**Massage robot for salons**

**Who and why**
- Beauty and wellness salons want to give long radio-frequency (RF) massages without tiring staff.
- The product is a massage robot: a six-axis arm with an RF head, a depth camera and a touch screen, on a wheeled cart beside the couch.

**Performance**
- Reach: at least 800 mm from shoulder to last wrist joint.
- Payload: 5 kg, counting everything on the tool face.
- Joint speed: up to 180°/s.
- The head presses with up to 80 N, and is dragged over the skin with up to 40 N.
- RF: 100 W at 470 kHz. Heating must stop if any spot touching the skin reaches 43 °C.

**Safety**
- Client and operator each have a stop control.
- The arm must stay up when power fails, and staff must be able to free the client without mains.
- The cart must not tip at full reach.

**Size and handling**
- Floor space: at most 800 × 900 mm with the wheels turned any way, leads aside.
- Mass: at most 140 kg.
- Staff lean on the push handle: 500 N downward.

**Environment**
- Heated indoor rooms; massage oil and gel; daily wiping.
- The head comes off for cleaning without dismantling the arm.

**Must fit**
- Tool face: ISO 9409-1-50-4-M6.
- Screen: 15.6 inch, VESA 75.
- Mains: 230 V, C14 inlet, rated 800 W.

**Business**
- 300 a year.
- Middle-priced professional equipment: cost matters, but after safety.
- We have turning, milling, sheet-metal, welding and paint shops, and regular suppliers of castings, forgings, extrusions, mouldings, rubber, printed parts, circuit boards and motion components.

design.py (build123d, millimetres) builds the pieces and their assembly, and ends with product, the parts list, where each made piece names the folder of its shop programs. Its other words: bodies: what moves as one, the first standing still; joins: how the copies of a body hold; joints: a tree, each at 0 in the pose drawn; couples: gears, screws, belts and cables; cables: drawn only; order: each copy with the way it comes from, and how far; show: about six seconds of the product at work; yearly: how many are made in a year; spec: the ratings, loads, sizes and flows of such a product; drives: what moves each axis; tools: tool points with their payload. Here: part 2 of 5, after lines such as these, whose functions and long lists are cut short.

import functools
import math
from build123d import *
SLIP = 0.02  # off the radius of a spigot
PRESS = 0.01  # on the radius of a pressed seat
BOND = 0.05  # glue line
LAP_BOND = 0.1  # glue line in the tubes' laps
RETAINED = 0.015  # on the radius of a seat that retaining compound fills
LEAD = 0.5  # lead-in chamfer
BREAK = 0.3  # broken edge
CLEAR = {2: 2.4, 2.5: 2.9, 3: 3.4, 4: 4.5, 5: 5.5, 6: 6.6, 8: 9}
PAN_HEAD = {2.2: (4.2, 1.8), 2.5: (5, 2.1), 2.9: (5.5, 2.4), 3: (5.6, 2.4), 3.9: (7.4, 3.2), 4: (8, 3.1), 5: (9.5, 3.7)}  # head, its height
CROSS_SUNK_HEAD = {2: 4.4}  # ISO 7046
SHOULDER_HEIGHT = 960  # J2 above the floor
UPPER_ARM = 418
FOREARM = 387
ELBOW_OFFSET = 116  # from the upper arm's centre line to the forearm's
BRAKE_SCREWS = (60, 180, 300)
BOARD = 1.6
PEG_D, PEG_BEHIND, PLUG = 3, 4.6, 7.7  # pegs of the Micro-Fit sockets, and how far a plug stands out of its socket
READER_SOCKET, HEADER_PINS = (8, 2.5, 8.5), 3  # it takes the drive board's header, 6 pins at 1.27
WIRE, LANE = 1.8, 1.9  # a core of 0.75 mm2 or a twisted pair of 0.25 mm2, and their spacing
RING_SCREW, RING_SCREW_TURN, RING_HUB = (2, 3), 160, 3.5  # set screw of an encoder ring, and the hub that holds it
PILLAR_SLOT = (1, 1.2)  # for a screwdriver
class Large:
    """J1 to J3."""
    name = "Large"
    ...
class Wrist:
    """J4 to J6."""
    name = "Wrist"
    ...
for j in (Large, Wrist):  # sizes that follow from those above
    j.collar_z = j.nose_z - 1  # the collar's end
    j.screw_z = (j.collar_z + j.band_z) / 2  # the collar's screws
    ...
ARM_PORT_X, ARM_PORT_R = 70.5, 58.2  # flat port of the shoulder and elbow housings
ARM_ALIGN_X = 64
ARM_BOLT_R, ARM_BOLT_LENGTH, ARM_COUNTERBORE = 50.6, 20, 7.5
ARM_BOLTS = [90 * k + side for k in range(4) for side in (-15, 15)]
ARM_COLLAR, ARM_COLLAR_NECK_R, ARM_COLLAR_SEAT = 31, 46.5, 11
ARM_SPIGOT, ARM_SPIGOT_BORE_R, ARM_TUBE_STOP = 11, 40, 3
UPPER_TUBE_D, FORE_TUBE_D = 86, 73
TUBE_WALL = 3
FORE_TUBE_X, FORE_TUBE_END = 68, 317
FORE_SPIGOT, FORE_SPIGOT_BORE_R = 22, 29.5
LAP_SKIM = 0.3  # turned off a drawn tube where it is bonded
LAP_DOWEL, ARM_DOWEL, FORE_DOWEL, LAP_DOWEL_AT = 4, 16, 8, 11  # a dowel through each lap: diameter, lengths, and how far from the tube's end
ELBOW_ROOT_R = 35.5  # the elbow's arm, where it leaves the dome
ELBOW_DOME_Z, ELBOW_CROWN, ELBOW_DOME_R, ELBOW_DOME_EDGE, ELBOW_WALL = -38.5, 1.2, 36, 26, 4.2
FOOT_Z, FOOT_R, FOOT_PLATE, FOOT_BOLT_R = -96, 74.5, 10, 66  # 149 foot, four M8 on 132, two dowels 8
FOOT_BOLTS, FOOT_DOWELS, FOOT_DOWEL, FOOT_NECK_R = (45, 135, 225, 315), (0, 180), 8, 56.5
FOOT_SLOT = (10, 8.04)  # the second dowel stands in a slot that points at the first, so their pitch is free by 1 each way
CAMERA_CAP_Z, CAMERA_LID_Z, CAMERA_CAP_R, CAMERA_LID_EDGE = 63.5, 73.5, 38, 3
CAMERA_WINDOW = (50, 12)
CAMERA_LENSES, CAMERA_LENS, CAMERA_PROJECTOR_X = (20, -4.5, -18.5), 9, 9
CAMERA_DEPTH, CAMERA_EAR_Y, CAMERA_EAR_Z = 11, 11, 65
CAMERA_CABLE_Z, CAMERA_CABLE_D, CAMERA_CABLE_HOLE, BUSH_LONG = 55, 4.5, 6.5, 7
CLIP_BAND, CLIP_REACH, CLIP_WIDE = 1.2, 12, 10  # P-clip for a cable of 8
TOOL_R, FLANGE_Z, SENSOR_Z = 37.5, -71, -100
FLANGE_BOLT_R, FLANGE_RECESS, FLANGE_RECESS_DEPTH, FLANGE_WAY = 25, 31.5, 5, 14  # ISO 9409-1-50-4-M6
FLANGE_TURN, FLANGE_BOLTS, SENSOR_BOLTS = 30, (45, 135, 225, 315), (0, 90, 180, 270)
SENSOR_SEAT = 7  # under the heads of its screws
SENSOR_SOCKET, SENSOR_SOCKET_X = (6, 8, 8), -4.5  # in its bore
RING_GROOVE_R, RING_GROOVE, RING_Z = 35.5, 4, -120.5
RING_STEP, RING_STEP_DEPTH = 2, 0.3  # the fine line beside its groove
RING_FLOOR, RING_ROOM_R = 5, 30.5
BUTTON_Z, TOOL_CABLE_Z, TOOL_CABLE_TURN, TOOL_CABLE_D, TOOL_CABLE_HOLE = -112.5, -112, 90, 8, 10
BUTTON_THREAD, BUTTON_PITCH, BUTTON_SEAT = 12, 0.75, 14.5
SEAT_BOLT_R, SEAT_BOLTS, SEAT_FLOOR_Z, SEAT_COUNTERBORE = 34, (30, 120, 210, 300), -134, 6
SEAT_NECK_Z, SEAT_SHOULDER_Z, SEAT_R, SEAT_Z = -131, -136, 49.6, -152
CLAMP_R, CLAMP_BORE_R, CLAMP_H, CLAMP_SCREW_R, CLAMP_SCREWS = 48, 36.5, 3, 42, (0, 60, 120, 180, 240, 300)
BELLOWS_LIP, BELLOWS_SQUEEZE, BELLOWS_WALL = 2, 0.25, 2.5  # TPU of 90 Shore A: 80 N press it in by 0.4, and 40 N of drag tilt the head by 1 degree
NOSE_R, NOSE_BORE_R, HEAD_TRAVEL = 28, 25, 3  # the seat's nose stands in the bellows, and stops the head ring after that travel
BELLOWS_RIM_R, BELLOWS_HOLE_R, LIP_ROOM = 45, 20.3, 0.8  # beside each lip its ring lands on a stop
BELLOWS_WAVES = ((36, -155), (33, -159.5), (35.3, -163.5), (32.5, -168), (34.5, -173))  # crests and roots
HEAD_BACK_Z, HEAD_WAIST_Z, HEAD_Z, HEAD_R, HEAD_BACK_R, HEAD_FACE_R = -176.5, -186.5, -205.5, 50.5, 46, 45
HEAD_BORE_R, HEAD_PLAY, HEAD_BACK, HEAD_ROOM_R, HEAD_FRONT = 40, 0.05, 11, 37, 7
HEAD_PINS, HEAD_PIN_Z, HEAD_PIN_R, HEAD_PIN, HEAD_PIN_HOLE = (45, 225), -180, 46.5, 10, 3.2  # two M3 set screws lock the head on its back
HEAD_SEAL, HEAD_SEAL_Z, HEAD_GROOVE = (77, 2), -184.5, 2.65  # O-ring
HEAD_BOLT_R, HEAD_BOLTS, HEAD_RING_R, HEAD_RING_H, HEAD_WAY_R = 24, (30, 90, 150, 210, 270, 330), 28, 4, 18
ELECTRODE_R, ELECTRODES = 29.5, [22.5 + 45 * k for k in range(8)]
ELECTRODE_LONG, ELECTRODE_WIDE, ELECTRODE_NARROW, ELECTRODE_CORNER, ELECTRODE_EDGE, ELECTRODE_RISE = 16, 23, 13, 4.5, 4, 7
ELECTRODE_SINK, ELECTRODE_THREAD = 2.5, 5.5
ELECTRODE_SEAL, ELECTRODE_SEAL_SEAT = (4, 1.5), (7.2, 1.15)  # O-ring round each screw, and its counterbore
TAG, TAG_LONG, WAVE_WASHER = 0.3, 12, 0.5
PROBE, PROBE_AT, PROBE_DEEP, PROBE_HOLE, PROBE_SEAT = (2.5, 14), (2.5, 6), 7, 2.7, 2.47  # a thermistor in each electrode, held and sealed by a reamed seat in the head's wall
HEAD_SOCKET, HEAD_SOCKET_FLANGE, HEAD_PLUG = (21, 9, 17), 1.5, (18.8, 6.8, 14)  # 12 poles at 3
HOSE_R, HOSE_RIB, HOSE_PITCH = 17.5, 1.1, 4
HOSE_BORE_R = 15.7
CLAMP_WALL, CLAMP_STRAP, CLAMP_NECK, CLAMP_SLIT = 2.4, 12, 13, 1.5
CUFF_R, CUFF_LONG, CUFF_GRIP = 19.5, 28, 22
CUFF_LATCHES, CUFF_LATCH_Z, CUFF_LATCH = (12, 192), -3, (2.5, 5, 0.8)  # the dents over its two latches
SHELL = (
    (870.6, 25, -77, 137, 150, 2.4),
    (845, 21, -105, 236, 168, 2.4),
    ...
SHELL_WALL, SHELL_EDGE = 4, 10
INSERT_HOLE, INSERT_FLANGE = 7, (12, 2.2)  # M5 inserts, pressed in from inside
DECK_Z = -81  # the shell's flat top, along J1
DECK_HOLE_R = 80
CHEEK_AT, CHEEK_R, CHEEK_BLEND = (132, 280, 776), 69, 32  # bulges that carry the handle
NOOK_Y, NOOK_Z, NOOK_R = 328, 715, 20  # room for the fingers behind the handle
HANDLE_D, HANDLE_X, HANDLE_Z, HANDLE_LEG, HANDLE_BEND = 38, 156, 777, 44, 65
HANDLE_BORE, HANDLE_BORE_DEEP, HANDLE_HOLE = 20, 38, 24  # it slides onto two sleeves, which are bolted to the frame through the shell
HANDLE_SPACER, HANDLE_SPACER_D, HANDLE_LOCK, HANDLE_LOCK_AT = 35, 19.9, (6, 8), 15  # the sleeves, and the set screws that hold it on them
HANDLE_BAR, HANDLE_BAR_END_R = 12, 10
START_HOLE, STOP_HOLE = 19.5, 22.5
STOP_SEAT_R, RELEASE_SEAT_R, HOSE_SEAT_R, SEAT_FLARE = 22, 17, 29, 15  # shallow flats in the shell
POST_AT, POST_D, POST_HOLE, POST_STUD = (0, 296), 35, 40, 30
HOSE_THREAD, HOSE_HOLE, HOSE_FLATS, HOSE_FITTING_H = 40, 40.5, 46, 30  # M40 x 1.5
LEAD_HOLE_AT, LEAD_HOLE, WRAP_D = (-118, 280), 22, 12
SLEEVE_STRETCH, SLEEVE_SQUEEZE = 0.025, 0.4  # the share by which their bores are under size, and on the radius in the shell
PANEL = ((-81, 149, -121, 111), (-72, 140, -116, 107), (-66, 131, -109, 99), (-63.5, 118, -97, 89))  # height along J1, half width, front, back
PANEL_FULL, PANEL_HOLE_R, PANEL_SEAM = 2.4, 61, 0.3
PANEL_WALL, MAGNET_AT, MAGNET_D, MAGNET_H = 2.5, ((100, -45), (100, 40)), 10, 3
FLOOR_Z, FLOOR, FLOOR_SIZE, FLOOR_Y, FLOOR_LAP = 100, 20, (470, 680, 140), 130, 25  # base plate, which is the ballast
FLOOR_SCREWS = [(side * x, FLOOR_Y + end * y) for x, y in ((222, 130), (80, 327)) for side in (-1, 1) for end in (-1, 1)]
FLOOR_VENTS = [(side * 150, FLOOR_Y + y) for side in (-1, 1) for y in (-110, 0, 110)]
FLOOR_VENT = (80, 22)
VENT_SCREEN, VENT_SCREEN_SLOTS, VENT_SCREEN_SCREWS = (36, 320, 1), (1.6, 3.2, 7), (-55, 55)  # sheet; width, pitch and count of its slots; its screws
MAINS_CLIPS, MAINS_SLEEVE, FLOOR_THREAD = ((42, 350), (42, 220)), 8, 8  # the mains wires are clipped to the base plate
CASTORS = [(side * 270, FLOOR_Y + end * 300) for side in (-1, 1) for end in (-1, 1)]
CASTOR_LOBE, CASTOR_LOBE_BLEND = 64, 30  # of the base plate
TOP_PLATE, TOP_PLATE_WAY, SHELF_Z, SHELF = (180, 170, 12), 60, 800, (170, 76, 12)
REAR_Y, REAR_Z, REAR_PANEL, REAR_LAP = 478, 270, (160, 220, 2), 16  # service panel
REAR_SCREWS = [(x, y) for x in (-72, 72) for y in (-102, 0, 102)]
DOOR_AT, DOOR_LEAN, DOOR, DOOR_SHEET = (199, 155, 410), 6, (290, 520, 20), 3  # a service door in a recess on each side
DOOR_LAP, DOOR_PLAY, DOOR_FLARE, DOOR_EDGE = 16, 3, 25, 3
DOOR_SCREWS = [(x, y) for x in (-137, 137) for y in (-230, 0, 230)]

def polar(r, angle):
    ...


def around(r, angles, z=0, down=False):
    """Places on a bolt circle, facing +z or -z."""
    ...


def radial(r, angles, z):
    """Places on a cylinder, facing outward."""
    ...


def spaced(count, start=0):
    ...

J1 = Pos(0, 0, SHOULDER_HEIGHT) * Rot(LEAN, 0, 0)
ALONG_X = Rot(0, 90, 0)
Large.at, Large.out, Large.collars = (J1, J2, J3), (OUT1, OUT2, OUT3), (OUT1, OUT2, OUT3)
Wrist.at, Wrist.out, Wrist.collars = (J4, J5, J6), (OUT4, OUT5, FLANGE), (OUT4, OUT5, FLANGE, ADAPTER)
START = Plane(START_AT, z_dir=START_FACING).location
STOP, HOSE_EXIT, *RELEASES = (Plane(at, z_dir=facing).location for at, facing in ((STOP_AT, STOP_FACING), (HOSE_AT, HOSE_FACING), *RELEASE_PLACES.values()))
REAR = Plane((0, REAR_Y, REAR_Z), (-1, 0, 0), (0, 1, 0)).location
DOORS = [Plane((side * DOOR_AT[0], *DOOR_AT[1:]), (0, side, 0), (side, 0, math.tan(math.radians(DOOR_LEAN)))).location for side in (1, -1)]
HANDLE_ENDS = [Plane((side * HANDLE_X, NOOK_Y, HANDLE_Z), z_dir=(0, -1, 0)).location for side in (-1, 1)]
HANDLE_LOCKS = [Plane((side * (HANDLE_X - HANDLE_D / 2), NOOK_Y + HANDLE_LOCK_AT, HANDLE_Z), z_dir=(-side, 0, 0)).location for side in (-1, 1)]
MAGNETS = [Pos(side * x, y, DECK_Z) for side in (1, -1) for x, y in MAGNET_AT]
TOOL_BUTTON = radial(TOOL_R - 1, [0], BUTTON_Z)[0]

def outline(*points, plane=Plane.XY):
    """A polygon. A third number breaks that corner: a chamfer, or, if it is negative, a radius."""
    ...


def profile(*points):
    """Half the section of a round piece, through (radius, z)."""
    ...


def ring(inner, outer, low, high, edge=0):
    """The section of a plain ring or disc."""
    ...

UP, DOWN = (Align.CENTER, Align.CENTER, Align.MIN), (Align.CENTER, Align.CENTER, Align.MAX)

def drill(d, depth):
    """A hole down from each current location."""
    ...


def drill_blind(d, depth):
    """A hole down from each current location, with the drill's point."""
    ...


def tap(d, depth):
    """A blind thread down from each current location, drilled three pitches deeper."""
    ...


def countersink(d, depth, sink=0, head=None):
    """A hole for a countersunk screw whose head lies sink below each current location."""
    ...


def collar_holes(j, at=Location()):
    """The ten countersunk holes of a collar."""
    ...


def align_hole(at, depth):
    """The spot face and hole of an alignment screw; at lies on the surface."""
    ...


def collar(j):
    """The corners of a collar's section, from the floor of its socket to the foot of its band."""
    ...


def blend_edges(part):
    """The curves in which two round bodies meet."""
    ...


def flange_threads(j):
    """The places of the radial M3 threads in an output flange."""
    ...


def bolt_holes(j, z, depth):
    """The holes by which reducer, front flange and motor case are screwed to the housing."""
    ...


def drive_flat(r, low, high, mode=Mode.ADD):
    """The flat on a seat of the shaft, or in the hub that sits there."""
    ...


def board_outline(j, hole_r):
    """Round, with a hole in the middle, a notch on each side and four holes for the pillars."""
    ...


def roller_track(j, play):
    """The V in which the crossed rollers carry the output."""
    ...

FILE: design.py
def make_roller_race(j):
    with BuildPart() as race:
        revolve(profile((j.spline_r + 0.05, j.race_z), *roller_track(j, 0.05), (j.spline_r + 0.05, j.hat_z), (j.gear_r, j.hat_z), (j.gear_r, j.race_z, LEAD)), Axis.Z)
        bolt_holes(j, j.hat_z, j.hat_z - j.race_z)
    return race.part


def make_circular_spline(j):  # with the bearing's inner ring
    r = j.spline_r - SLIP
    with BuildPart() as spline:
        revolve(profile((j.teeth_r, j.out_z, BREAK), (r, j.out_z, LEAD), *roller_track(j, -SLIP), (r, j.hat_z - 0.6), (j.teeth_r + 1, j.hat_z - 0.6), (j.teeth_r + 1, j.cam_top + 1), (j.teeth_r, j.cam_top + 1)), Axis.Z)
        with Locations(*around(j.out_r, spaced(j.out_count), j.out_z, down=True)):
            drill(j.bolt_d, j.out_screw - 2)
    return spline.part


def make_wave_generator(j):  # cam with its flexible ball bearing
    r = j.teeth_r - 0.75
    with BuildPart() as cam:
        revolve(ring(j.cam_seat_r, r, j.cam_z, j.cam_top, BREAK), Axis.Z)
        drive_flat(j.cam_seat_r + RETAINED, j.cam_z + BREAK, j.cam_top - BREAK)
        for z in (j.cam_z, j.cam_top):
            with Locations((0, 0, z)):
                Torus(0.87 * r, 0.06 * r, mode=Mode.SUBTRACT)
    return cam.part


def make_stator(j):
    with BuildPart() as stack:
        revolve(profile((j.gap_r, j.stack_z), (j.stator_r, j.stack_z), (j.stator_r, j.stack_top, BREAK), (j.gap_r, j.stack_top)), Axis.Z)
        with Locations(*around(j.gap_r, spaced(j.slots), j.stack_z)):
            Box(2.4, 1.2, j.stack, align=UP, mode=Mode.SUBTRACT)  # slot mouths
    return stack.part


def make_windings(j):  # both end windings, and the Hall sensors' board on the upper one
    inner, outer = j.gap_r + 1.3, j.stator_r - j.rim
    with BuildPart() as windings:
        for z, end in ((j.stack_z, j.stack_z - j.overhang), (j.stack_top, j.stack_top + j.overhang)):
            revolve(profile((inner, z), (outer, z), (outer, end, 1), (inner, end, 1)), Axis.Z)
        revolve(ring(inner + 1, outer - 1, j.stack_top + j.overhang, j.stack_top + j.overhang + 1.2).rotate(Axis.Z, 90), Axis.Z, 180)
    return windings.part


def make_lead_grommet(j):  # lines the hole by which the motor's leads leave its case
    with BuildPart() as grommet:
        revolve(ring(j.lead_hole / 2 - 0.3, j.lead_hole / 2 + 0.04, j.stator_r - j.rim / 2 - j.case_r, 0), Axis.Z)
    return grommet.part


def make_rotor(j):
    outer = j.gap_r - j.air
    with BuildPart() as rotor:
        revolve(profile((j.rotor_r, j.stack_z - 2, LEAD), (outer, j.stack_z - 2), (outer, j.stack_top + 2), (j.rotor_r, j.stack_top + 2)), Axis.Z)
        with Locations(*around(outer, spaced(j.poles), j.stack_z - 2)):
            Box(4, 0.5, j.stack + 4, align=UP, mode=Mode.SUBTRACT)  # between the magnets
    return rotor.part


def make_bearing_ring(sizes, outer):
    bore, outside, width = sizes[0] / 2, sizes[1] / 2, sizes[2]
    track, ball = bore + 0.45 * (outside - bore), 0.12 * (outside - bore)
    r, far = (track + 0.02, outside) if outer else (track, bore)
    with BuildPart() as race:
        revolve(profile((far, 0, BREAK), (r, 0), (r, width / 4), (r - ball, width / 2), (r, 3 * width / 4), (r, width), (far, width, BREAK)), Axis.Z)
    return race.part


def make_lip_seal(j):
    top = j.seal_z + j.seal_h
    with BuildPart() as seal:
        revolve(profile((j.seal_r + 0.1, j.seal_z), (j.seal_r + 0.1, top, LEAD), (j.track_r + 0.6, top), (j.track_r - 0.1, j.seal_z + 1.2), (j.track_r + 0.5, j.seal_z + 0.4),
                        (j.track_r + 1.2, j.seal_z + 0.4), (j.track_r + 1.4, top - 1.2), (j.seal_r - 0.9, top - 1.2), (j.seal_r - 0.9, j.seal_z)), Axis.Z)
    return seal.part


def make_brake(j):  # coil, armature and end plate; springs close it
    bore, disc = j.journal_r + 4, j.brake_bolt_r - 2.5
    with BuildPart() as brake:
        revolve(profile((bore, j.case_top), (j.brake_r, j.case_top, BREAK), (j.brake_r, j.brake_top - 6.2), (j.brake_r - 0.6, j.brake_top - 6), (j.brake_r, j.brake_top - 5.8), (j.brake_r, j.brake_top, BREAK),
                        (bore, j.brake_top), (bore, j.brake_top - 2), (disc, j.brake_top - 2), (disc, j.brake_top - 4.2), (bore, j.brake_top - 4.2)), Axis.Z)
        with Locations(*around(j.brake_bolt_r, BRAKE_SCREWS, j.brake_top)):
            drill(CLEAR[j.brake_bolt], j.brake_top - j.case_top)
    return brake.part


def make_brake_disc(j):  # hub and friction disc, drawn released; it lies on the shaft's flat, between a shoulder and the encoder ring
    hub, disc, low, high = j.journal_r + 3, j.brake_bolt_r - 3, j.case_top + 0.5, j.brake_top + 0.5
    with BuildPart() as part:
        revolve(profile((j.brake_seat_r, low, BREAK), (hub, low), (hub, j.brake_top - 4.1), (disc, j.brake_top - 4.1), (disc, j.brake_top - 2.1), (hub, j.brake_top - 2.1), (hub, high), (j.brake_seat_r, high)), Axis.Z)
        drive_flat(j.brake_seat_r + SLIP, low + BREAK, high)
    return part.part


def ring_screws(j):
    """The set screws of the motor's and the output's encoder ring: each lies on its ring's outside, and reaches so deep to its seat."""
    motor_z, output_z = (j.brake_top + 0.5 + j.shaft_top) / 2, j.output_ring_z + j.ring_h + RING_HUB / 2
    return ((radial(j.ring_r, [RING_SCREW_TURN], motor_z)[0], j.ring_r - j.end_r + SLIP),
            (radial(j.tube_seat_r + RING_HUB, [RING_SCREW_TURN], output_z)[0], RING_HUB - PRESS / 2))


def make_motor_ring(j):  # magnet ring of the motor's encoder
    at, deep = ring_screws(j)[0]
    with BuildPart() as part:
        revolve(profile((j.end_r, j.brake_top + 0.5, BREAK), (j.ring_r, j.brake_top + 0.5), (j.ring_r, j.shaft_top), (j.end_r, j.shaft_top)), Axis.Z)
        with Locations(at):
            drill(RING_SCREW[0], deep + 1)
    return part.part


def make_output_ring(j):  # magnet ring of the output's encoder; its hub bears on the wire tube's bearing
    low, high, neck, hub, bore = j.output_ring_z, j.output_ring_z + j.ring_h, j.tube_seat_r + 1, j.tube_seat_r + RING_HUB, j.tube_seat_r + PRESS / 2 + SLIP
    at, deep = ring_screws(j)[1]
    with BuildPart() as part:
        revolve(profile((bore, j.shaft_top, BREAK), (neck, j.shaft_top), (neck, low), (j.ring_r, low), (j.ring_r, high), (hub, high), (hub, high + RING_HUB), (bore, high + RING_HUB)), Axis.Z)
        with Locations(at):
            drill(RING_SCREW[0], deep + 1)
    return part.part


def make_encoder_reader(j):  # a read head on each side
    with BuildPart() as reader:
        extrude(board_outline(j, j.reader_hole_r), BOARD)
        with Locations((0, -j.ring_r + 2.5, BOARD / 2)):
            Box(5, 5, BOARD + 1.2)
        with Locations((0, j.link_y, BOARD)):
            Box(*READER_SOCKET, align=UP)
            with Locations((0, 0, READER_SOCKET[2])):
                Box(READER_SOCKET[0] - 0.8, 0.8, HEADER_PINS + 0.5, align=DOWN, mode=Mode.SUBTRACT)
    return reader.part


def pillar_thread(j, k):
    return min(j.pillars[k] - 1, 1.5 * j.stud)


def make_pillar(j, k):  # round, and slotted for a screwdriver
    with BuildPart() as pillar:
        Cylinder(j.post_d / 2, j.pillars[k], align=UP)
        Cylinder(j.pillar_d / 2, j.stud, align=DOWN)
        with Locations((0, 0, j.pillars[k])):
            drill(j.pillar_d, pillar_thread(j, k))
            Box(j.post_d, *PILLAR_SLOT, align=DOWN, mode=Mode.SUBTRACT)
    return pillar.part


# ================================================================ links
def foot_section():
    j, plate = Large, FOOT_Z + FOOT_PLATE
    return profile((j.port_bore_r, FOOT_Z, LEAD), (j.port_bore_r, j.socket_z), *collar(j), (FOOT_NECK_R, j.band_z, BREAK), (FOOT_NECK_R, plate, -1), (FOOT_R, plate, 1), (FOOT_R, FOOT_Z, LEAD))


FOOT_ALIGN = radial(FOOT_NECK_R, [0], Large.align_z)[0]


def foot_slot_outline():
    with BuildSketch() as slot:
        with Locations(*around(FOOT_BOLT_R, FOOT_DOWELS[1:])):
            SlotOverall(*FOOT_SLOT)
    return slot.sketch


def make_foot():
    j = Large
    with BuildPart() as foot:
        revolve(foot_section(), Axis.Z)
        with Locations(*around(FOOT_BOLT_R, FOOT_BOLTS, FOOT_Z + FOOT_PLATE)):
            drill(CLEAR[8], FOOT_PLATE)
        with Locations(*around(FOOT_BOLT_R, FOOT_DOWELS[:1], FOOT_Z + FOOT_PLATE)):
            drill(FOOT_DOWEL + SLIP, FOOT_PLATE)
        extrude(Plane.XY.offset(FOOT_Z) * foot_slot_outline(), FOOT_PLATE, mode=Mode.SUBTRACT)
        collar_holes(j)
        align_hole(FOOT_ALIGN, FOOT_NECK_R - j.socket_r + 1)
    return foot.part


def arm_collar_section():
    """z = 0 lies on the housing's port; the spigot enters it, and the tube is bonded into the other end."""
    spigot, socket = Large.port_bore_r - SLIP, UPPER_TUBE_D / 2 - LAP_SKIM + LAP_BOND
    return profile((ARM_SPIGOT_BORE_R, -ARM_SPIGOT, LEAD), (spigot, -ARM_SPIGOT, LEAD), (spigot, 0), (ARM_PORT_R, 0, BREAK), (ARM_PORT_R, 0.55 * ARM_COLLAR, -21), (ARM_COLLAR_NECK_R, ARM_COLLAR, -1.5),
                   (socket, ARM_COLLAR, LEAD), (socket, ARM_TUBE_STOP), (ARM_SPIGOT_BORE_R, ARM_TUBE_STOP))


ARM_COLLAR_ALIGN = radial(Large.port_bore_r, [0], ARM_ALIGN_X - ARM_PORT_X)
ARM_COLLAR_DOWEL = radial(ARM_PORT_R, [180], ARM_TUBE_STOP + LAP_DOWEL_AT)[0]


def make_arm_collar():
    with BuildPart() as part:
        revolve(arm_collar_section(), Axis.Z)
        with Locations(*around(ARM_BOLT_R, ARM_BOLTS, ARM_COLLAR)):
            drill(ARM_COUNTERBORE, ARM_COLLAR - ARM_COLLAR_SEAT)
            drill(CLEAR[4], ARM_COLLAR)
        with Locations(*ARM_COLLAR_ALIGN):
            drill(3, Large.port_bore_r - ARM_SPIGOT_BORE_R + 1)
        with Locations(ARM_COLLAR_DOWEL):
            drill(LAP_DOWEL - 2 * PRESS, ARM_DOWEL + 1)
    return part.part


UPPER_TUBE_LONG = UPPER_ARM - 2 * (ARM_PORT_X + ARM_TUBE_STOP)
FORE_TUBE_LONG = FORE_TUBE_END - FORE_TUBE_X
UPPER_TUBE_DOWELS = [radial(UPPER_TUBE_D / 2, [180], z)[0] for z in (LAP_DOWEL_AT, UPPER_TUBE_LONG - LAP_DOWEL_AT)]
FORE_TUBE_DOWELS = [radial(FORE_TUBE_D / 2, [0], z)[0] for z in (LAP_DOWEL_AT, FORE_TUBE_LONG - LAP_DOWEL_AT)]


def upper_tube_section():
    """Both ends are turned to fit the collars."""
    outer, bore, lap, long = UPPER_TUBE_D / 2, UPPER_TUBE_D / 2 - TUBE_WALL, ARM_COLLAR - ARM_TUBE_STOP, UPPER_TUBE_LONG
    return profile((bore, 0, LEAD), (outer - LAP_SKIM, 0, LEAD), (outer - LAP_SKIM, lap), (outer, lap + LAP_SKIM), (outer, long - lap - LAP_SKIM), (outer - LAP_SKIM, long - lap),
                   (outer - LAP_SKIM, long, LEAD), (bore, long, LEAD))


def forearm_tube_section():
    """Both ends are bored to fit the spigots."""
    outer, bore, lap, long = FORE_TUBE_D / 2, FORE_TUBE_D / 2 - TUBE_WALL, FORE_SPIGOT + 1, FORE_TUBE_LONG
    return profile((bore + LAP_SKIM, 0, LEAD), (outer, 0, LEAD), (outer, long, LEAD), (bore + LAP_SKIM, long, LEAD), (bore + LAP_SKIM, long - lap), (bore, long - lap - LAP_SKIM),
                   (bore, lap + LAP_SKIM), (bore + LAP_SKIM, lap))


def make_upper_tube():
    with BuildPart() as tube:
        revolve(upper_tube_section(), Axis.Z)
        with Locations(*UPPER_TUBE_DOWELS):
            drill(LAP_DOWEL + SLIP, TUBE_WALL + 1)
    return tube.part


def make_forearm_tube():
    with BuildPart() as tube:
        revolve(forearm_tube_section(), Axis.Z)
        with Locations(*FORE_TUBE_DOWELS):
            drill(LAP_DOWEL + SLIP, TUBE_WALL + 1)
    return tube.part


FORE_SPIGOT_R = FORE_TUBE_D / 2 - TUBE_WALL + LAP_SKIM - LAP_BOND
ELBOW_COLLAR = Pos(0, 0, ELBOW_OFFSET)  # J3, seen from the elbow


def elbow_section(inset=0):
    j, top = Large, ELBOW_OFFSET + Large.band_z
    dome = (ELBOW_DOME_R - inset, ELBOW_DOME_Z + inset, inset - ELBOW_DOME_EDGE)
    if inset:
        mouth = ELBOW_OFFSET + j.socket_z - 3
        widest = j.port_r - (j.port_r - ELBOW_DOME_R) * (top - mouth + 6) / (top - ELBOW_DOME_Z) - inset
        return profile((0, dome[1] - ELBOW_CROWN), dome, (widest, mouth - 6, -5), (j.port_bore_r, mouth), (j.port_bore_r, top + 20), (0, top + 20))
    return profile((0, dome[1] - ELBOW_CROWN), dome, (j.port_r, top), (0, top))


@functools.cache
def elbow_skin():
    with BuildPart() as skin:
        revolve(elbow_section().rotate(Axis.Z, 180), Axis.Z)
        with Locations(ALONG_X):
            Cone(ELBOW_ROOT_R, FORE_TUBE_D / 2, FORE_TUBE_X, align=UP)
        fillet(blend_edges(skin), Large.blend + 1)
    return skin.part


def elbow_room(reach):
    with BuildPart() as room:
        revolve(elbow_section(ELBOW_WALL).rotate(Axis.Z, 180), Axis.Z)
        revolve(outline((0, 0), (0, ELBOW_ROOT_R - ELBOW_WALL), (FORE_TUBE_X - 8, FORE_TUBE_D / 2 - ELBOW_WALL), (FORE_TUBE_X - 2, FORE_SPIGOT_BORE_R), (reach, FORE_SPIGOT_BORE_R), (reach, 0)), Axis.X)
    return room.part


ELBOW_ALIGN = radial(Large.port_r - 0.5, [0], Large.align_z)[0]
ELBOW_DOWEL = Pos(FORE_TUBE_X, 0, 0) * ALONG_X * radial(FORE_SPIGOT_R, [0], LAP_DOWEL_AT)[0]
ADAPTER_DOWEL = radial(FORE_SPIGOT_R, [0], FOREARM - FORE_TUBE_END - Wrist.step + LAP_DOWEL_AT)[0]


def make_elbow():
    j, end = Large, FORE_TUBE_X + FORE_SPIGOT
    with BuildPart() as elbow:
        add(elbow_skin())
        with Locations(ELBOW_COLLAR * Pos(0, 0, j.band_z)):
            Cylinder(j.collar_r, j.collar_z - j.band_z, align=UP)
        revolve(outline((FORE_TUBE_X, 0), (FORE_TUBE_X, FORE_SPIGOT_R), (end, FORE_SPIGOT_R, LEAD), (end, 0)), Axis.X)  # spigot for the tube
        add(elbow_room(end + 1), mode=Mode.SUBTRACT)
        with Locations(ELBOW_COLLAR * Pos(0, 0, j.collar_z)):
            drill(2 * j.socket_r, j.collar_z - j.socket_z)
            Cone(j.socket_r, j.socket_r + LEAD, LEAD, align=DOWN, mode=Mode.SUBTRACT)
        collar_holes(j, ELBOW_COLLAR)
        align_hole(ELBOW_COLLAR * ELBOW_ALIGN, j.port_r - j.socket_r + 1)
        with Locations(ELBOW_DOWEL):
            drill(LAP_DOWEL - 2 * PRESS, FORE_DOWEL)
    return elbow.part


def adapter_section():
    """It stands in J4's port as an output flange would, and is bonded into the forearm tube."""
    j, tube = Wrist, FOREARM - FORE_TUBE_END - Wrist.step
    return profile((j.pocket_r, j.socket_z, LEAD), (j.socket_r - SLIP, j.socket_z, LEAD), (j.socket_r - SLIP, j.collar_z + 0.2), (j.port_r, j.collar_z + 0.2, BREAK), (FORE_TUBE_D / 2, tube, BREAK), (FORE_SPIGOT_R, tube),
                   (FORE_SPIGOT_R, tube + FORE_SPIGOT, LEAD), (FORE_SPIGOT_BORE_R, tube + FORE_SPIGOT, LEAD), (FORE_SPIGOT_BORE_R, j.nose_z + 2), (j.pocket_r, j.nose_z - 2))


def make_wrist_adapter():
    with BuildPart() as adapter:
        revolve(adapter_section(), Axis.Z)
        with Locations(*flange_threads(Wrist)):
            drill(3, Wrist.socket_r - Wrist.pocket_r + 1)
        with Locations(ADAPTER_DOWEL):
            drill(LAP_DOWEL - 2 * PRESS, FORE_DOWEL)
    return adapter.part


# ================================================================ tool
def tool_flange_section():
    j, recess = Wrist, FLANGE_Z + FLANGE_RECESS_DEPTH
    return profile((FLANGE_WAY / 2, j.socket_z, LEAD), *collar(j), (TOOL_R, j.band_z, BREAK), (TOOL_R, FLANGE_Z, LEAD), (FLANGE_RECESS / 2, FLANGE_Z, LEAD), (FLANGE_RECESS / 2, recess), (FLANGE_WAY / 2, recess, LEAD))


def make_tool_flange():  # its face is ISO 9409-1-50-4-M6
    with BuildPart() as flange:
        revolve(tool_flange_section(), Axis.Z)
        with Locations(*around(FLANGE_BOLT_R, (*FLANGE_BOLTS, 0), Wrist.socket_z)):  # four threads and the dowel's hole
            drill(6, Wrist.socket_z - FLANGE_Z)
        collar_holes(Wrist)
    return flange.part


def make_force_sensor():
    spigot = FLANGE_RECESS / 2 - SLIP
    with BuildPart() as sensor:
        revolve(profile((FLANGE_WAY / 2, FLANGE_Z + 3), (spigot, FLANGE_Z + 3, LEAD), (spigot, FLANGE_Z), (TOOL_R, FLANGE_Z, LEAD), (TOOL_R, SENSOR_Z, LEAD), (FLANGE_RECESS / 2, SENSOR_Z, LEAD),
                        (FLANGE_RECESS / 2, SENSOR_Z + 4), (FLANGE_WAY / 2, SENSOR_Z + 4)), Axis.Z)
        with Locations(*around(FLANGE_BOLT_R, FLANGE_BOLTS, SENSOR_Z, down=True)):
            drill(11, FLANGE_Z - SENSOR_Z - SENSOR_SEAT)
            drill(CLEAR[6], FLANGE_Z - SENSOR_Z)
        with Locations(*around(FLANGE_BOLT_R, SENSOR_BOLTS, SENSOR_Z, down=True)):
            drill(6, 9)
        with Locations(*around(FLANGE_BOLT_R, [0], FLANGE_Z)):  # dowel
            Cylinder(3 - SLIP, 6, align=UP)
        with Locations((SENSOR_SOCKET_X, 0, FLANGE_Z)):  # keyed socket for 48 V and CAN
            Box(*SENSOR_SOCKET, align=DOWN)
            Box(WIRE + 0.6, SENSOR_SOCKET[1] - 1.6, SENSOR_SOCKET[2] / 2, align=DOWN, mode=Mode.SUBTRACT)
    return sensor.part


def tool_ring_section():
    floor, spigot, edge, step = SENSOR_Z - RING_FLOOR, FLANGE_RECESS / 2 - SLIP, SENSOR_Z - RING_GROOVE, TOOL_R - RING_STEP_DEPTH
    return profile((FLANGE_WAY / 2, SENSOR_Z + 3, BREAK), (spigot, SENSOR_Z + 3, LEAD), (spigot, SENSOR_Z), (RING_GROOVE_R, SENSOR_Z, BREAK), (RING_GROOVE_R, edge), (step, edge, LEAD), (step, edge - RING_STEP),
                   (TOOL_R, edge - RING_STEP), (TOOL_R, RING_Z, BREAK), (RING_ROOM_R, RING_Z, LEAD), (RING_ROOM_R, floor), (FLANGE_WAY / 2, floor, BREAK))


RING_BOLTS = [a + FLANGE_TURN for a in SENSOR_BOLTS]
TOOL_CABLE = radial(TOOL_R, [TOOL_CABLE_TURN], TOOL_CABLE_Z)[0]
SEAT_THREAD = 7.5


def make_tool_ring():
    with BuildPart() as part:
        revolve(tool_ring_section(), Axis.Z)
        with Locations(*around(FLANGE_BOLT_R, RING_BOLTS, SENSOR_Z)):
            drill(CLEAR[6], RING_FLOOR)
        with Locations(*around(SEAT_BOLT_R, SEAT_BOLTS, RING_Z, down=True)):
            tap(3, SEAT_THREAD)
        with Locations(TOOL_BUTTON):
            Cylinder(BUTTON_SEAT / 2, 2, align=UP, mode=Mode.SUBTRACT)
            drill(BUTTON_THREAD, 8)
        with Locations(TOOL_CABLE):
            drill(TOOL_CABLE_HOLE, 9)
    return part.part


CLAMP_Z = SEAT_Z + CLAMP_H  # the clamp ring's back
LEDGE_Z = CLAMP_Z + BELLOWS_LIP - BELLOWS_SQUEEZE  # the seat's ledge under the bellows' lip
CLAMP_THREAD = 6
HEAD_RING_Z = HEAD_BACK_Z + BELLOWS_LIP - BELLOWS_SQUEEZE
NOSE_Z = HEAD_RING_Z + HEAD_RING_H + HEAD_TRAVEL
SEAT_RECESSES = (CLAMP_R + 0.15, CLAMP_Z), (BELLOWS_RIM_R + LIP_ROOM, LEDGE_Z)  # radius and floor, for the clamp ring and for the lip


def head_seat_section():
    spigot = RING_ROOM_R - SLIP
    return profile((NOSE_BORE_R, RING_Z + 1.5, 1), (spigot, RING_Z + 1.5, BREAK), (spigot, RING_Z), (TOOL_R, RING_Z, BREAK), (TOOL_R, SEAT_NECK_Z + 3, -3), (SEAT_R, SEAT_SHOULDER_Z, -1), (SEAT_R, SEAT_Z, LEAD),
                   (NOSE_R, SEAT_Z), (NOSE_R, NOSE_Z, LEAD), (NOSE_BORE_R, NOSE_Z, LEAD))

def make_head_seat():
    """Its ledge backs the bellows' lip and wall."""
    with BuildPart() as seat:
        revolve(head_seat_section(), Axis.Z)
        for r, floor in SEAT_RECESSES:
            revolve(ring(NOSE_R, r, SEAT_Z, floor), Axis.Z, mode=Mode.SUBTRACT)
        with Locations(*around(SEAT_BOLT_R, SEAT_BOLTS, LEDGE_Z, down=True)):
            drill(SEAT_COUNTERBORE, SEAT_FLOOR_Z - LEDGE_Z)
            drill(CLEAR[3], RING_Z - LEDGE_Z)
        with Locations(*around(CLAMP_SCREW_R, CLAMP_SCREWS, LEDGE_Z, down=True)):
            tap(2, CLAMP_THREAD)
    return seat.part


def make_clamp_ring():
    with BuildPart() as clamp:
        revolve(ring(CLAMP_BORE_R, CLAMP_R, SEAT_Z, CLAMP_Z, BREAK), Axis.Z)
        with Locations(*around(CLAMP_SCREW_R, CLAMP_SCREWS, SEAT_Z, down=True)):
            countersink(2, CLAMP_H, head=CROSS_SUNK_HEAD[2])
    return clamp.part


def bellows_wall(inset):
    """The bellows' outside, or its inside, from the seat to the head."""
    neck, foot = BELLOWS_WAVES[0][0] - inset, BELLOWS_WAVES[-1][0] - inset
    return Spline((neck, SEAT_Z), *[(r - inset, z) for r, z in BELLOWS_WAVES], tangents=((0, -1), (0, -1)), tangent_scalars=(1, 1)), neck, foot


def make_bellows():
    back, front = CLAMP_Z + BELLOWS_LIP, HEAD_BACK_Z + BELLOWS_LIP
    with BuildPart() as bellows:
        with BuildSketch(Plane.XZ):
            with BuildLine():
                outer, neck, foot = bellows_wall(0)
                inner, neck_in, foot_in = bellows_wall(BELLOWS_WALL)
                Polyline(outer @ 0, (neck, CLAMP_Z), (BELLOWS_RIM_R, CLAMP_Z), (BELLOWS_RIM_R, back), (neck_in, back), inner @ 0)  # lips
                Polyline(outer @ 1, (foot, HEAD_BACK_Z), (BELLOWS_HOLE_R, HEAD_BACK_Z), (BELLOWS_HOLE_R, front), (foot_in, front), inner @ 1)
            make_face()
        revolve(axis=Axis.Z)
        with Locations(*around(CLAMP_SCREW_R, CLAMP_SCREWS, back)):
            drill(CLEAR[2], BELLOWS_LIP)
        with Locations(*around(HEAD_BOLT_R, HEAD_BOLTS, front)):
            drill(CLEAR[3], BELLOWS_LIP)
    return bellows.part


HEAD_RIM_R = HEAD_BORE_R - HEAD_PLAY
HEAD_PIN_DEEP = HEAD_RIM_R - HEAD_PIN_R + HEAD_PIN


def head_ring_outline():
    with BuildSketch() as part:
        Circle(HEAD_RING_R)
        Rectangle(HEAD_SOCKET[0] + 0.4, HEAD_SOCKET[1] + 0.4, mode=Mode.SUBTRACT)
    return part.sketch


def make_head_ring():  # clamps the bellows to the head, and carries the head's socket
    with BuildPart() as part:
        extrude(Plane.XY.offset(HEAD_RING_Z) * head_ring_outline(), HEAD_RING_H)
        with Locations(*around(HEAD_BOLT_R, HEAD_BOLTS, HEAD_RING_Z + HEAD_RING_H)):
            drill(3, HEAD_RING_H)
    return part.part


def head_back_section():
    stop, front = BELLOWS_HOLE_R - LIP_ROOM, HEAD_BACK_Z - HEAD_BACK
    return profile((HEAD_WAY_R, HEAD_RING_Z, BREAK), (stop, HEAD_RING_Z), (stop, HEAD_BACK_Z), (HEAD_RIM_R, HEAD_BACK_Z, BREAK), (HEAD_RIM_R, front, LEAD), (HEAD_WAY_R, front, LEAD))


def make_head_back():  # the head slides over its O-ring
    with BuildPart() as back:
        revolve(head_back_section(), Axis.Z)
        revolve(ring(HEAD_SEAL[0] / 2, HEAD_BORE_R, HEAD_SEAL_Z - HEAD_GROOVE / 2, HEAD_SEAL_Z + HEAD_GROOVE / 2), Axis.Z, mode=Mode.SUBTRACT)
        with Locations(*radial(HEAD_RIM_R, HEAD_PINS, HEAD_PIN_Z)):
            drill_blind(HEAD_PIN_HOLE, HEAD_PIN_DEEP)
        with Locations(*around(HEAD_BOLT_R, HEAD_BOLTS, HEAD_BACK_Z)):
            drill(CLEAR[3], HEAD_BACK)
    return back.part


HEAD_FLOOR_Z = HEAD_Z + HEAD_FRONT
ELECTRODE_SEATS = around(ELECTRODE_R, ELECTRODES, HEAD_Z + ELECTRODE_SINK, down=True)
PROBES = [at * Pos(PROBE_AT) for at in ELECTRODE_SEATS]


def head_section():
    stop = HEAD_BACK_Z - HEAD_BACK
    return profile((0, HEAD_Z), (HEAD_FACE_R, HEAD_Z, -9), (HEAD_R + 1, HEAD_WAIST_Z, -16), (HEAD_BACK_R, HEAD_BACK_Z, -4), (HEAD_BORE_R, HEAD_BACK_Z, 1),
                   (HEAD_BORE_R, stop), (HEAD_ROOM_R, stop), (HEAD_ROOM_R, HEAD_FLOOR_Z), (0, HEAD_FLOOR_Z))


def electrode_outline(grow=0):
    """A rounded trapezoid, wide end outward, about its screw."""
    long, wide, narrow, corner = ELECTRODE_LONG / 2, ELECTRODE_WIDE / 2, ELECTRODE_NARROW / 2, -ELECTRODE_CORNER
    shape = outline((-long, -narrow, corner), (long, -wide, corner), (long, wide, corner), (-long, narrow, corner))
    return offset(shape, grow, mode=Mode.PRIVATE) if grow else shape


def make_head():
    pocket = electrode_outline(0.1)
    with BuildPart() as head:
        revolve(head_section(), Axis.Z)
        for place in around(ELECTRODE_R, ELECTRODES, HEAD_Z):
            extrude(place * pocket, ELECTRODE_SINK, mode=Mode.SUBTRACT)
        with Locations(*around(ELECTRODE_R, ELECTRODES, HEAD_FLOOR_Z)):
            drill(CLEAR[3], HEAD_FRONT)
        with Locations(*ELECTRODE_SEATS):
            drill(*ELECTRODE_SEAL_SEAT)
        with Locations(*PROBES):
            drill(PROBE_SEAT, HEAD_FRONT)
        with Locations(*radial(HEAD_R, HEAD_PINS, HEAD_PIN_Z)):
            drill(3, HEAD_R - HEAD_BORE_R + 1)
    return head.part


def make_electrode():
    """z = 0 lies on the floor of its pocket."""
    with BuildPart() as electrode:
        extrude(electrode_outline(), ELECTRODE_SINK + ELECTRODE_RISE)
        fillet(electrode.edges().group_by(Axis.Z)[-1], ELECTRODE_EDGE)
        with Locations(Rot(180, 0, 0)):
            tap(3, ELECTRODE_THREAD)
        with Locations(Pos(PROBE_AT) * Rot(180, 0, 0)):
            drill(PROBE_HOLE, PROBE_DEEP)
    return electrode.part


def make_solder_tag(d):
    with BuildPart() as tag:
        with BuildSketch():
            Circle(d / 2 + 1.25)
            Rectangle(TAG_LONG, 3, align=(Align.MIN, Align.CENTER))
            Circle(d / 2 + 0.1, mode=Mode.SUBTRACT)
            with Locations((10, 0)):
                Circle(0.7, mode=Mode.SUBTRACT)
        extrude(amount=TAG)
    return tag.part


def make_thermistor():  # its tip lies in heat paste, close under an electrode's face; z = 0 lies on the electrode's back
    d, long = PROBE
    with BuildPart() as probe:
        revolve(profile((0, PROBE_DEEP - long), (d / 2, PROBE_DEEP - long), (d / 2, PROBE_DEEP, -0.6), (0, PROBE_DEEP)), Axis.Z)
    return probe.part


def make_head_socket():  # it snaps into the head ring, on whose front z = 0 lies
    long, wide, high = HEAD_SOCKET
    with BuildPart() as part:
        Box(long + 3, wide + 3, HEAD_SOCKET_FLANGE, align=DOWN)
        Box(long, wide, high - HEAD_SOCKET_FLANGE, align=UP)
        for side in (-1, 1):  # snaps
            extrude(profile((side * (long / 2 - 0.3), HEAD_RING_H + 0.1), (side * (long / 2 + 0.8), HEAD_RING_H + 0.1), (side * (long / 2 - 0.3), HEAD_RING_H + 6)), 2, both=True)
        with Locations((0, 0, -HEAD_SOCKET_FLANGE)):
            Box(HEAD_PLUG[0] + 0.2, HEAD_PLUG[1] + 0.2, HEAD_PLUG[2] - PLUG, align=UP, mode=Mode.SUBTRACT)
            with Locations((0, HEAD_PLUG[1] / 2, 1.5)):  # the catch for the plug's latch
                Box(5, 1.6, 2.5, align=UP, mode=Mode.SUBTRACT)
    return part.part


def make_head_plug():  # on the head's own leads; z = 0 lies on the socket's mouth
    long, wide, high = HEAD_PLUG
    with BuildPart() as plug:
        with Locations((0, 0, -PLUG)):
            Box(long, wide, high, align=UP)
        extrude(outline((wide / 2 - 0.3, 1.6), (wide / 2 + 0.6, 1.6), (wide / 2 - 0.3, 4.5), plane=Plane.YZ), 2.2, both=True)  # latch
    return plug.part


def make_cable_bush(cable_d, hole, outer_r, inner_r):  # strain relief in a round wall; z = 0 lies on its outside
    bore, neck, flange = cable_d / 2, hole / 2 + 0.05, hole / 2 + 1.2
    behind = math.sqrt(inner_r ** 2 - flange ** 2) - outer_r
    with BuildPart() as bush:
        revolve(profile((bore, behind - 1.5), (flange, behind - 1.5, 1), (flange, behind), (neck, behind), (neck, 0), (flange, 0), (flange, 1.5), (bore + 0.6, BUSH_LONG), (bore, BUSH_LONG)), Axis.Z)
    return bush.part


def make_camera():
    face = CAMERA_LID_Z - 0.3
    with BuildPart() as camera:
        with BuildSketch(Plane.XY.offset(face)):
            RectangleRounded(*CAMERA_WINDOW, 1)
        extrude(amount=-CAMERA_DEPTH)
        with BuildSketch(Plane.XY.offset(CAMERA_EAR_Z)):  # ears
            SlotCenterToCenter(2 * CAMERA_EAR_Y, 7, rotation=90)
            with Locations(*around(CAMERA_EAR_Y, (90, 270))):
                Circle(1.25, mode=Mode.SUBTRACT)
        extrude(amount=-1.5)
        with Locations(*[(x, 0, face) for x in CAMERA_LENSES]):
            drill(CAMERA_LENS, 1.5)
        with Locations((CAMERA_PROJECTOR_X, 0, face)):
            drill(4, 1.5)
    return camera.part


def make_camera_lens(d):
    with BuildPart() as lens:
        revolve(profile((0, 0), (d / 2, 0), (d / 2, 1.2, -1), (0, 1.2)), Axis.Z)
    return lens.part


# ================================================================ hose
def clamp_place(centre):
    """A hose clamp's axis is its tube's; its +x points to the hose."""
    return Plane((centre[0], 0, 0), (0, *centre[1:]), (1, 0, 0)).location


def clamp_screw_x(tube_d, centre):
    return (tube_d / 2 + math.hypot(*centre[1:]) - HOSE_R) / 2


def make_hose_clamp(tube_d, centre, long):
    """Two rings and a slit neck; one screw across the slit draws both tight."""
    reach, screw = math.hypot(*centre[1:]), clamp_screw_x(tube_d, centre)
    with BuildPart() as clamp:
        Cylinder(tube_d / 2 + CLAMP_WALL, long)
        fillet(clamp.edges().filter_by(GeomType.CIRCLE), 0.8)
        with BuildSketch():
            with Locations((reach, 0)):
                Circle(HOSE_R + CLAMP_WALL)
            Rectangle(reach, CLAMP_NECK, align=(Align.MIN, Align.CENTER))
        extrude(amount=CLAMP_STRAP / 2, both=True)
        with BuildSketch():
            Circle(tube_d / 2 + BOND)
            with Locations((reach, 0)):
                Circle(HOSE_R + BOND)
            Rectangle(reach, CLAMP_SLIT, align=(Align.MIN, Align.CENTER))
        extrude(amount=long, both=True, mode=Mode.SUBTRACT)
        with Locations(Plane((screw, -CLAMP_NECK / 2, 0), z_dir=(0, -1, 0))):
            Cylinder(3.1, HOSE_R, align=UP, mode=Mode.SUBTRACT)
            drill(3.2, CLAMP_NECK / 2)
            drill(2.3, CLAMP_NECK + 4)
    return clamp.part


def smooth(points, start, end):
    """A curve through the points, with these headings at its ends."""
    return Edge.make_spline([Vector(p) for p in points], [Vector(start).normalized(), Vector(end).normalized()], scale=False)


def hose_path(points, centre):
    """It runs straight through its clamp."""
    before, after, (start, end) = points
    half = Vector(CLAMP_STRAP / 2 + 1, 0, 0)
    a, b = Vector(centre) - half, Vector(centre) + half
    return Wire([smooth([*before, a], start, half), Edge.make_line(a, b), smooth([b, *after], half, end)])


def make_hose(points, centre):
    """The length of corrugated hose that lies still on one link."""
    path = hose_path(points, centre)
    ribs = round(path.length / HOSE_PITCH)

    def hoop(at, r, past=0):
        way = path.tangent_at(at)
        return Wire.make_circle(r, Plane(path.position_at(at) + way * past, way.cross(Vector(0, 0, 1)), way))
    rib = ((0, HOSE_R), (0.25, HOSE_R), (0.53, HOSE_R - HOSE_RIB), (0.72, HOSE_R - HOSE_RIB))
    with BuildPart() as hose:
        add(Solid.make_loft([hoop((k + f) / ribs, r) for k in range(ribs) for f, r in rib] + [hoop(1, HOSE_R)], ruled=True))
        add(Solid.make_loft([hoop(0, HOSE_BORE_R, -1), *[hoop(k / 30, HOSE_BORE_R) for k in range(1, 30)], hoop(1, HOSE_BORE_R, 1)], ruled=True), mode=Mode.SUBTRACT)
    return hose.part


def make_cuff():
    """z = 0 lies on the hose's end."""
    bore, end = HOSE_R - 0.15, CUFF_LONG - CUFF_GRIP
    with BuildPart() as cuff:
        revolve(profile((bore, -CUFF_GRIP, LEAD), (CUFF_R, -CUFF_GRIP, LEAD), (CUFF_R, end, -4), (11, end), (11, end - 2), (HOSE_BORE_R, end - 4), (HOSE_BORE_R, 0), (bore, 0)), Axis.Z)
        with Locations(*radial(CUFF_R, CUFF_LATCHES, CUFF_LATCH_Z)):
            Box(*CUFF_LATCH, align=DOWN, mode=Mode.SUBTRACT)
    return cuff.part


def make_gland(d, flats, high, bore, grip):  # for a hose or a cable; z = 0 lies on the panel
    with BuildPart() as gland:
        with BuildSketch():
            RegularPolygon(flats / 2, 6, major_radius=False)
        extrude(amount=high / 4)
        revolve(profile((0, -0.4 * high), (d / 2, -0.4 * high, LEAD), (d / 2, 0), (0.48 * flats, 0), (0.48 * flats, high, -flats / 12), (0, high)), Axis.Z)
        with Locations((0, 0, high)):
            drill(grip, 0.75 * high)
            drill(bore, 1.4 * high)
    return gland.part


def make_sleeve(bore, hole, low, high):  # rubber; it seals a hole in the shell's top round what passes through
    with BuildPart() as sleeve:
        revolve(ring(bore / 2 * (1 - SLEEVE_STRETCH), hole / 2 + SLEEVE_SQUEEZE, low, high, LEAD), Axis.Z)
    return sleeve.part


# ================================================================ cart
def oval(front, back, half, full, count=48):
    """Points round a superellipse, from the front."""
    points = []
    for angle in spaced(count, -90):
        x, y = polar(1, angle)
        r = (abs(x) ** full + abs(y) ** full) ** (-1 / full)
        points.append((half * r * x, (front + back) / 2 + (back - front) / 2 * r * y))
    return points


def closed_spline(points):
    return Wire([Edge.make_spline(points, periodic=True, parameters=list(range(len(points) + 1)))])


def between(rows, at):
    """A row on the smooth curve through the rows; at counts them from 0."""
    k = max(0, min(int(at), len(rows) - 2))
    t, b, c = at - k, rows[k], rows[k + 1]
    a = rows[k - 1] if k else [2 * p - q for p, q in zip(b, c)]
    d = rows[k + 2] if k + 2 < len(rows) else [2 * q - p for p, q in zip(b, c)]
    return [q + t * (r - p + t * (2 * p - 5 * q + 4 * r - s + t * (3 * (q - r) + s - p))) / 2 for p, q, r, s in zip(a, b, c, d)]


def shell_girth(at):
    z, slope, *plan = between(SHELL, at)
    return [Vector(x, y, z + y * math.tan(math.radians(slope))) for x, y in oval(*plan)]


def shell_hoop(at, inset):
    """A section of the shell's outside, or of its inside, in the same plane."""
    points, lower, slope = shell_girth(at), shell_girth(at + 0.01), between(SHELL, at)[1]
    up, moved = Vector(0, *polar(1, 90 + slope)), []
    for k, point in enumerate(points):
        along = points[(k + 1) % len(points)] - points[k - 1]
        outward, normal = along.cross(up).normalized(), (lower[k] - point).cross(along).normalized()
        moved.append(point - outward * (inset / abs(normal.dot(outward))))
    return closed_spline(moved)


def door_rim(grow=0):
    with BuildSketch() as rim:
        RectangleRounded(DOOR[0] + 2 * grow, DOOR[1] + 2 * grow, max(DOOR[2] + grow, 10))
    return rim.sketch


def door_recess(inset):
    with BuildPart() as recess:
        extrude(Pos(0, 0, -inset) * door_rim(DOOR_PLAY + inset * math.tan(math.radians(45 - DOOR_FLARE / 2))), 45, taper=-DOOR_FLARE)
        fillet(recess.edges().group_by(Axis.Z)[0], DOOR_EDGE + inset)
    return recess.part


@functools.cache
def shell_body(inset=0):
    """The egg with its cheeks and flats, as it leaves the mould; with an inset, the room inside it."""
    last, bottom = len(SHELL) - 1, FLOOR_Z + FLOOR
    with BuildPart() as body:
        add(Solid.make_loft([shell_hoop(at, inset) for at in (-0.1, *(k / 2 for k in range(1, 2 * last)), last + 0.05)]))
        with Locations(*[Pos(side * CHEEK_AT[0], *CHEEK_AT[1:]) * Rot(0, 0, 90 + 90 * side) for side in (-1, 1)]):
            Sphere(CHEEK_R - inset)
        fillet([edge for cheek in body.faces().filter_by(GeomType.SPHERE) for edge in blend_edges(cheek)], CHEEK_BLEND + inset)
        split(bisect_by=Plane(J1).offset(DECK_Z - inset), keep=Keep.BOTTOM)
        split(bisect_by=Plane.XY.offset(bottom + inset), keep=Keep.TOP)
        nook = outline((NOOK_Y - inset, 1000), (NOOK_Y - inset, NOOK_Z - inset, -NOOK_R - inset), (REAR_Y - inset, NOOK_Z - inset), (REAR_Y - inset, 0), (600, 0), (600, 1000), plane=Plane.YZ)
        extrude(nook, 300, both=True, mode=Mode.SUBTRACT)
        fillet([edge for face in body.faces() if abs(face.center().X) < 1 and face.center().Y > NOOK_Y - 10 and face.center().Z > NOOK_Z - 10 for edge in face.edges() if edge.geom_type != GeomType.LINE], SHELL_EDGE - inset)
        for plane in (Plane.XY, Plane(J1)):  # the floor's edge and the deck's
            fillet(body.faces().filter_by(plane).sort_by(SortBy.AREA)[-1].edges(), SHELL_EDGE - inset)
        for place in DOORS:
            add(place * door_recess(inset), mode=Mode.SUBTRACT)
            fillet(blend_edges(body).filter_by(lambda edge: edge in body.edges(Select.LAST)), SHELL_EDGE - inset)
        with Locations(START * Pos(0, 0, -inset)):  # flat for the start button
            Box(90, 90, 20, align=UP, mode=Mode.SUBTRACT)
        for place, r in ((STOP, STOP_SEAT_R), (HOSE_EXIT, HOSE_SEAT_R), *[(at, RELEASE_SEAT_R) for at in RELEASES]):
            flat = r + inset * math.tan(math.radians(SEAT_FLARE / 2))
            with Locations(place * Pos(0, 0, -inset)):
                Cone(flat, flat + 15 / math.tan(math.radians(SEAT_FLARE)), 15, align=UP, mode=Mode.SUBTRACT)
    return body.part


def floor_outline(inset=0):
    with BuildSketch() as floor:
        with Locations((0, FLOOR_Y)):
            RectangleRounded(FLOOR_SIZE[0] - 2 * inset, FLOOR_SIZE[1] - 2 * inset, FLOOR_SIZE[2] - inset)
    return floor.sketch


DECK_AT = (J1 * Pos(0, 0, DECK_Z)).position
TOP_HOLES = (((DECK_AT.X, DECK_AT.Y), 2 * DECK_HOLE_R), (POST_AT, POST_HOLE), (LEAD_HOLE_AT, LEAD_HOLE))
OPENINGS = [  # the middle of each opening of the shell, and the inserts round it
    (Vector(0, FLOOR_Y, FLOOR_Z + FLOOR), [Pos(*at, FLOOR_Z + FLOOR) * Rot(180, 0, 0) for at in FLOOR_SCREWS]),
    (REAR.position, [REAR * Pos(at) for at in REAR_SCREWS]),
    *[(door.position, [door * Pos(at) for at in DOOR_SCREWS]) for door in DOORS],
    (DECK_AT, [J1 * at for at in MAGNETS])]
INSERTS = [at for _, places in OPENINGS for at in places]
REAR_OPENING = (REAR_PANEL[0] - 2 * REAR_LAP, REAR_PANEL[1] - 2 * REAR_LAP, 10)


def make_shell():
    bottom = FLOOR_Z + FLOOR
    with BuildPart() as shell:
        add(shell_body())
        add(shell_body(SHELL_WALL), mode=Mode.SUBTRACT)
        extrude(Plane.XY.offset(bottom) * floor_outline(FLOOR_LAP), SHELL_WALL + 1, mode=Mode.SUBTRACT)
        for at, d in TOP_HOLES:
            with Locations((*at, SHOULDER_HEIGHT + 20)):
                drill(d, 150)
        with BuildSketch(Plane(REAR)):
            RectangleRounded(*REAR_OPENING)
        extrude(amount=-SHELL_WALL - 1, mode=Mode.SUBTRACT)
        for place in DOORS:
            extrude(place * door_rim(-DOOR_LAP), -SHELL_WALL - 1, mode=Mode.SUBTRACT)
        for places, d in (*shell_holes(), ([HOSE_EXIT], HOSE_HOLE)):
            with Locations(*places):
                drill(d, SHELL_WALL + 1)
    return shell.part


def shell_holes():
    """The drilled holes: their places on the outside, and their diameter."""
    return (INSERTS, INSERT_HOLE), ([at * Rot(180, 0, 0) for at in HANDLE_ENDS], HANDLE_HOLE), ([START, *RELEASES], START_HOLE), ([STOP], STOP_HOLE)


def door_outline():
    with BuildSketch() as door:
        add(door_rim())
        with Locations(*DOOR_SCREWS):
            Circle(CLEAR[5] / 2 + 0.25, mode=Mode.SUBTRACT)
    return door.sketch


def make_door():
    with BuildPart() as door:
        extrude(door_outline(), DOOR_SHEET)
    return door.part


def panel_body(inset):
    rows = [(z - inset * (k > 0) - (k == 0), half - 1.5 * inset, front + 1.5 * inset, back - 1.5 * inset) for k, (z, half, front, back) in enumerate(PANEL)]
    return Solid.make_loft([closed_spline([Vector(x, y, z) for x, y in oval(front, back, half, PANEL_FULL)]) for z, half, front, back in rows])


STRIKER_H = PAN_HEAD[5][1]


def make_panel_half(side):
    """Half of the purple collar round J1; two magnets hold it on screw heads."""
    with BuildPart() as half:
        add(panel_body(0))
        add(panel_body(PANEL_WALL), mode=Mode.SUBTRACT)
        split(bisect_by=Plane.XY.offset(DECK_Z), keep=Keep.TOP)
        split(bisect_by=Plane.YZ.offset(PANEL_SEAM / 2), keep=Keep.TOP)
        Cylinder(PANEL_HOLE_R, -4 * DECK_Z, rotation=(0, 0, 180), mode=Mode.SUBTRACT)
        with Locations(*[(*at, DECK_Z + 0.5) for at in MAGNET_AT]):
            Cylinder(MAGNET_D / 2 + 1.6, PANEL[-1][0] - DECK_Z - PANEL_WALL + 0.3, align=UP)
            Cylinder(MAGNET_D / 2 + 0.2, STRIKER_H + MAGNET_H - 0.5, align=UP, mode=Mode.SUBTRACT)
        if side < 0:
            mirror(about=Plane.YZ, mode=Mode.REPLACE)
    return half.part


def make_handle():
    """In the cart's coordinates; both ends are bored for their sleeves."""
    y = NOOK_Y + HANDLE_LEG + HANDLE_BEND
    with BuildPart() as handle:
        with BuildLine(Plane.XY.offset(HANDLE_Z)) as path:
            FilletPolyline((HANDLE_X, NOOK_Y), (HANDLE_X, y), (-HANDLE_X, y), (-HANDLE_X, NOOK_Y), radius=HANDLE_BEND)
        with BuildSketch(Plane(HANDLE_ENDS[1])):
            Circle(HANDLE_D / 2)
        sweep(path=path.line)
        with Locations(*HANDLE_ENDS):
            drill_blind(HANDLE_BORE, HANDLE_BORE_DEEP)
        with Locations(*HANDLE_LOCKS):
            drill(HANDLE_LOCK[0], HANDLE_D / 2)
    return handle.part


HANDLE_BAR_HIGH = 2 * (SHELF_Z - HANDLE_Z)


def handle_bar_outline():
    half, root, end, r = HANDLE_BAR_HIGH / 2, SHELF[0] / 2 + 40, HANDLE_X + HANDLE_BAR_END_R, HANDLE_BAR_END_R
    with BuildSketch() as bar:
        side = (root, -half), (end, -r - 1, 2 - r), (end, r + 1, 2 - r), (root, half)
        add(outline(*side, *[(-p[0], -p[1], *p[2:]) for p in side]))
    return bar.sketch


def make_handle_bar():  # carries the handle; it is welded into the side plates under the shelf
    with BuildPart() as bar:
        extrude(handle_bar_outline(), HANDLE_BAR)
        with Locations(*[(x, 0, HANDLE_BAR) for x in (-HANDLE_X, HANDLE_X)]):
            drill(8, HANDLE_BAR)
    return bar.part


VENT_SCREENS = [Pos(*at, FLOOR_Z + FLOOR) for at in FLOOR_VENTS if at[1] == FLOOR_Y]
MAINS_CLIP_AT = [Pos(*at, FLOOR_Z + FLOOR) for at in MAINS_CLIPS]
VENT_SCREWS = [at * Pos(0, y) for at in VENT_SCREENS for y in VENT_SCREEN_SCREWS]
CLIP_SCREWS = [at * Pos(-CLIP_REACH, 0) for at in MAINS_CLIP_AT]


def base_plate_outline():
    """A lobe at each corner sets its castor wide, against tipping."""
    long, wide, corner = FLOOR_SIZE
    with BuildSketch() as plate:
        add(floor_outline())
        for x, y in CASTORS:
            root = math.copysign(long / 2 - corner, x), FLOOR_Y + math.copysign(wide / 2 - corner, y - FLOOR_Y)
            SlotCenterPoint(((x + root[0]) / 2, (y + root[1]) / 2), (x, y), CASTOR_LOBE)
        fillet([v for v in plate.vertices() if any(CASTOR_LOBE / 2 + 1 < math.dist(at, (v.X, v.Y)) < 1.5 * CASTOR_LOBE for at in CASTORS)], CASTOR_LOBE_BLEND)
        with Locations(*FLOOR_VENTS):
            SlotOverall(*FLOOR_VENT, rotation=90, mode=Mode.SUBTRACT)
    return plate.sketch


def make_base_plate():
    with BuildPart() as plate:
        extrude(base_plate_outline(), FLOOR)
        for places, d in ((CASTORS, 12), (FLOOR_SCREWS, CLEAR[5])):
            with Locations(*[(*at, FLOOR) for at in places]):
                drill(d, FLOOR)
        with Locations(*[Pos(0, 0, -FLOOR_Z) * at for at in VENT_SCREWS + CLIP_SCREWS]):
            tap(4, FLOOR_THREAD)
    return plate.part


def vent_screen_outline():
    wide, pitch, count = VENT_SCREEN_SLOTS
    with BuildSketch() as screen:
        RectangleRounded(*VENT_SCREEN[:2], 4)
        with Locations(*[(0, y - FLOOR_Y) for x, y in FLOOR_VENTS if x > 0]):
            with GridLocations(pitch, 0, count, 1):
                SlotOverall(FLOOR_VENT[0], wide, rotation=90, mode=Mode.SUBTRACT)
        with Locations(*[(0, y) for y in VENT_SCREEN_SCREWS]):
            Circle(CLEAR[4] / 2, mode=Mode.SUBTRACT)
    return screen.sketch


def make_vent_screen():  # keeps what burns or drips from falling out of the floor's vents
    with BuildPart() as screen:
        extrude(vent_screen_outline(), VENT_SCREEN[2])
    return screen.part
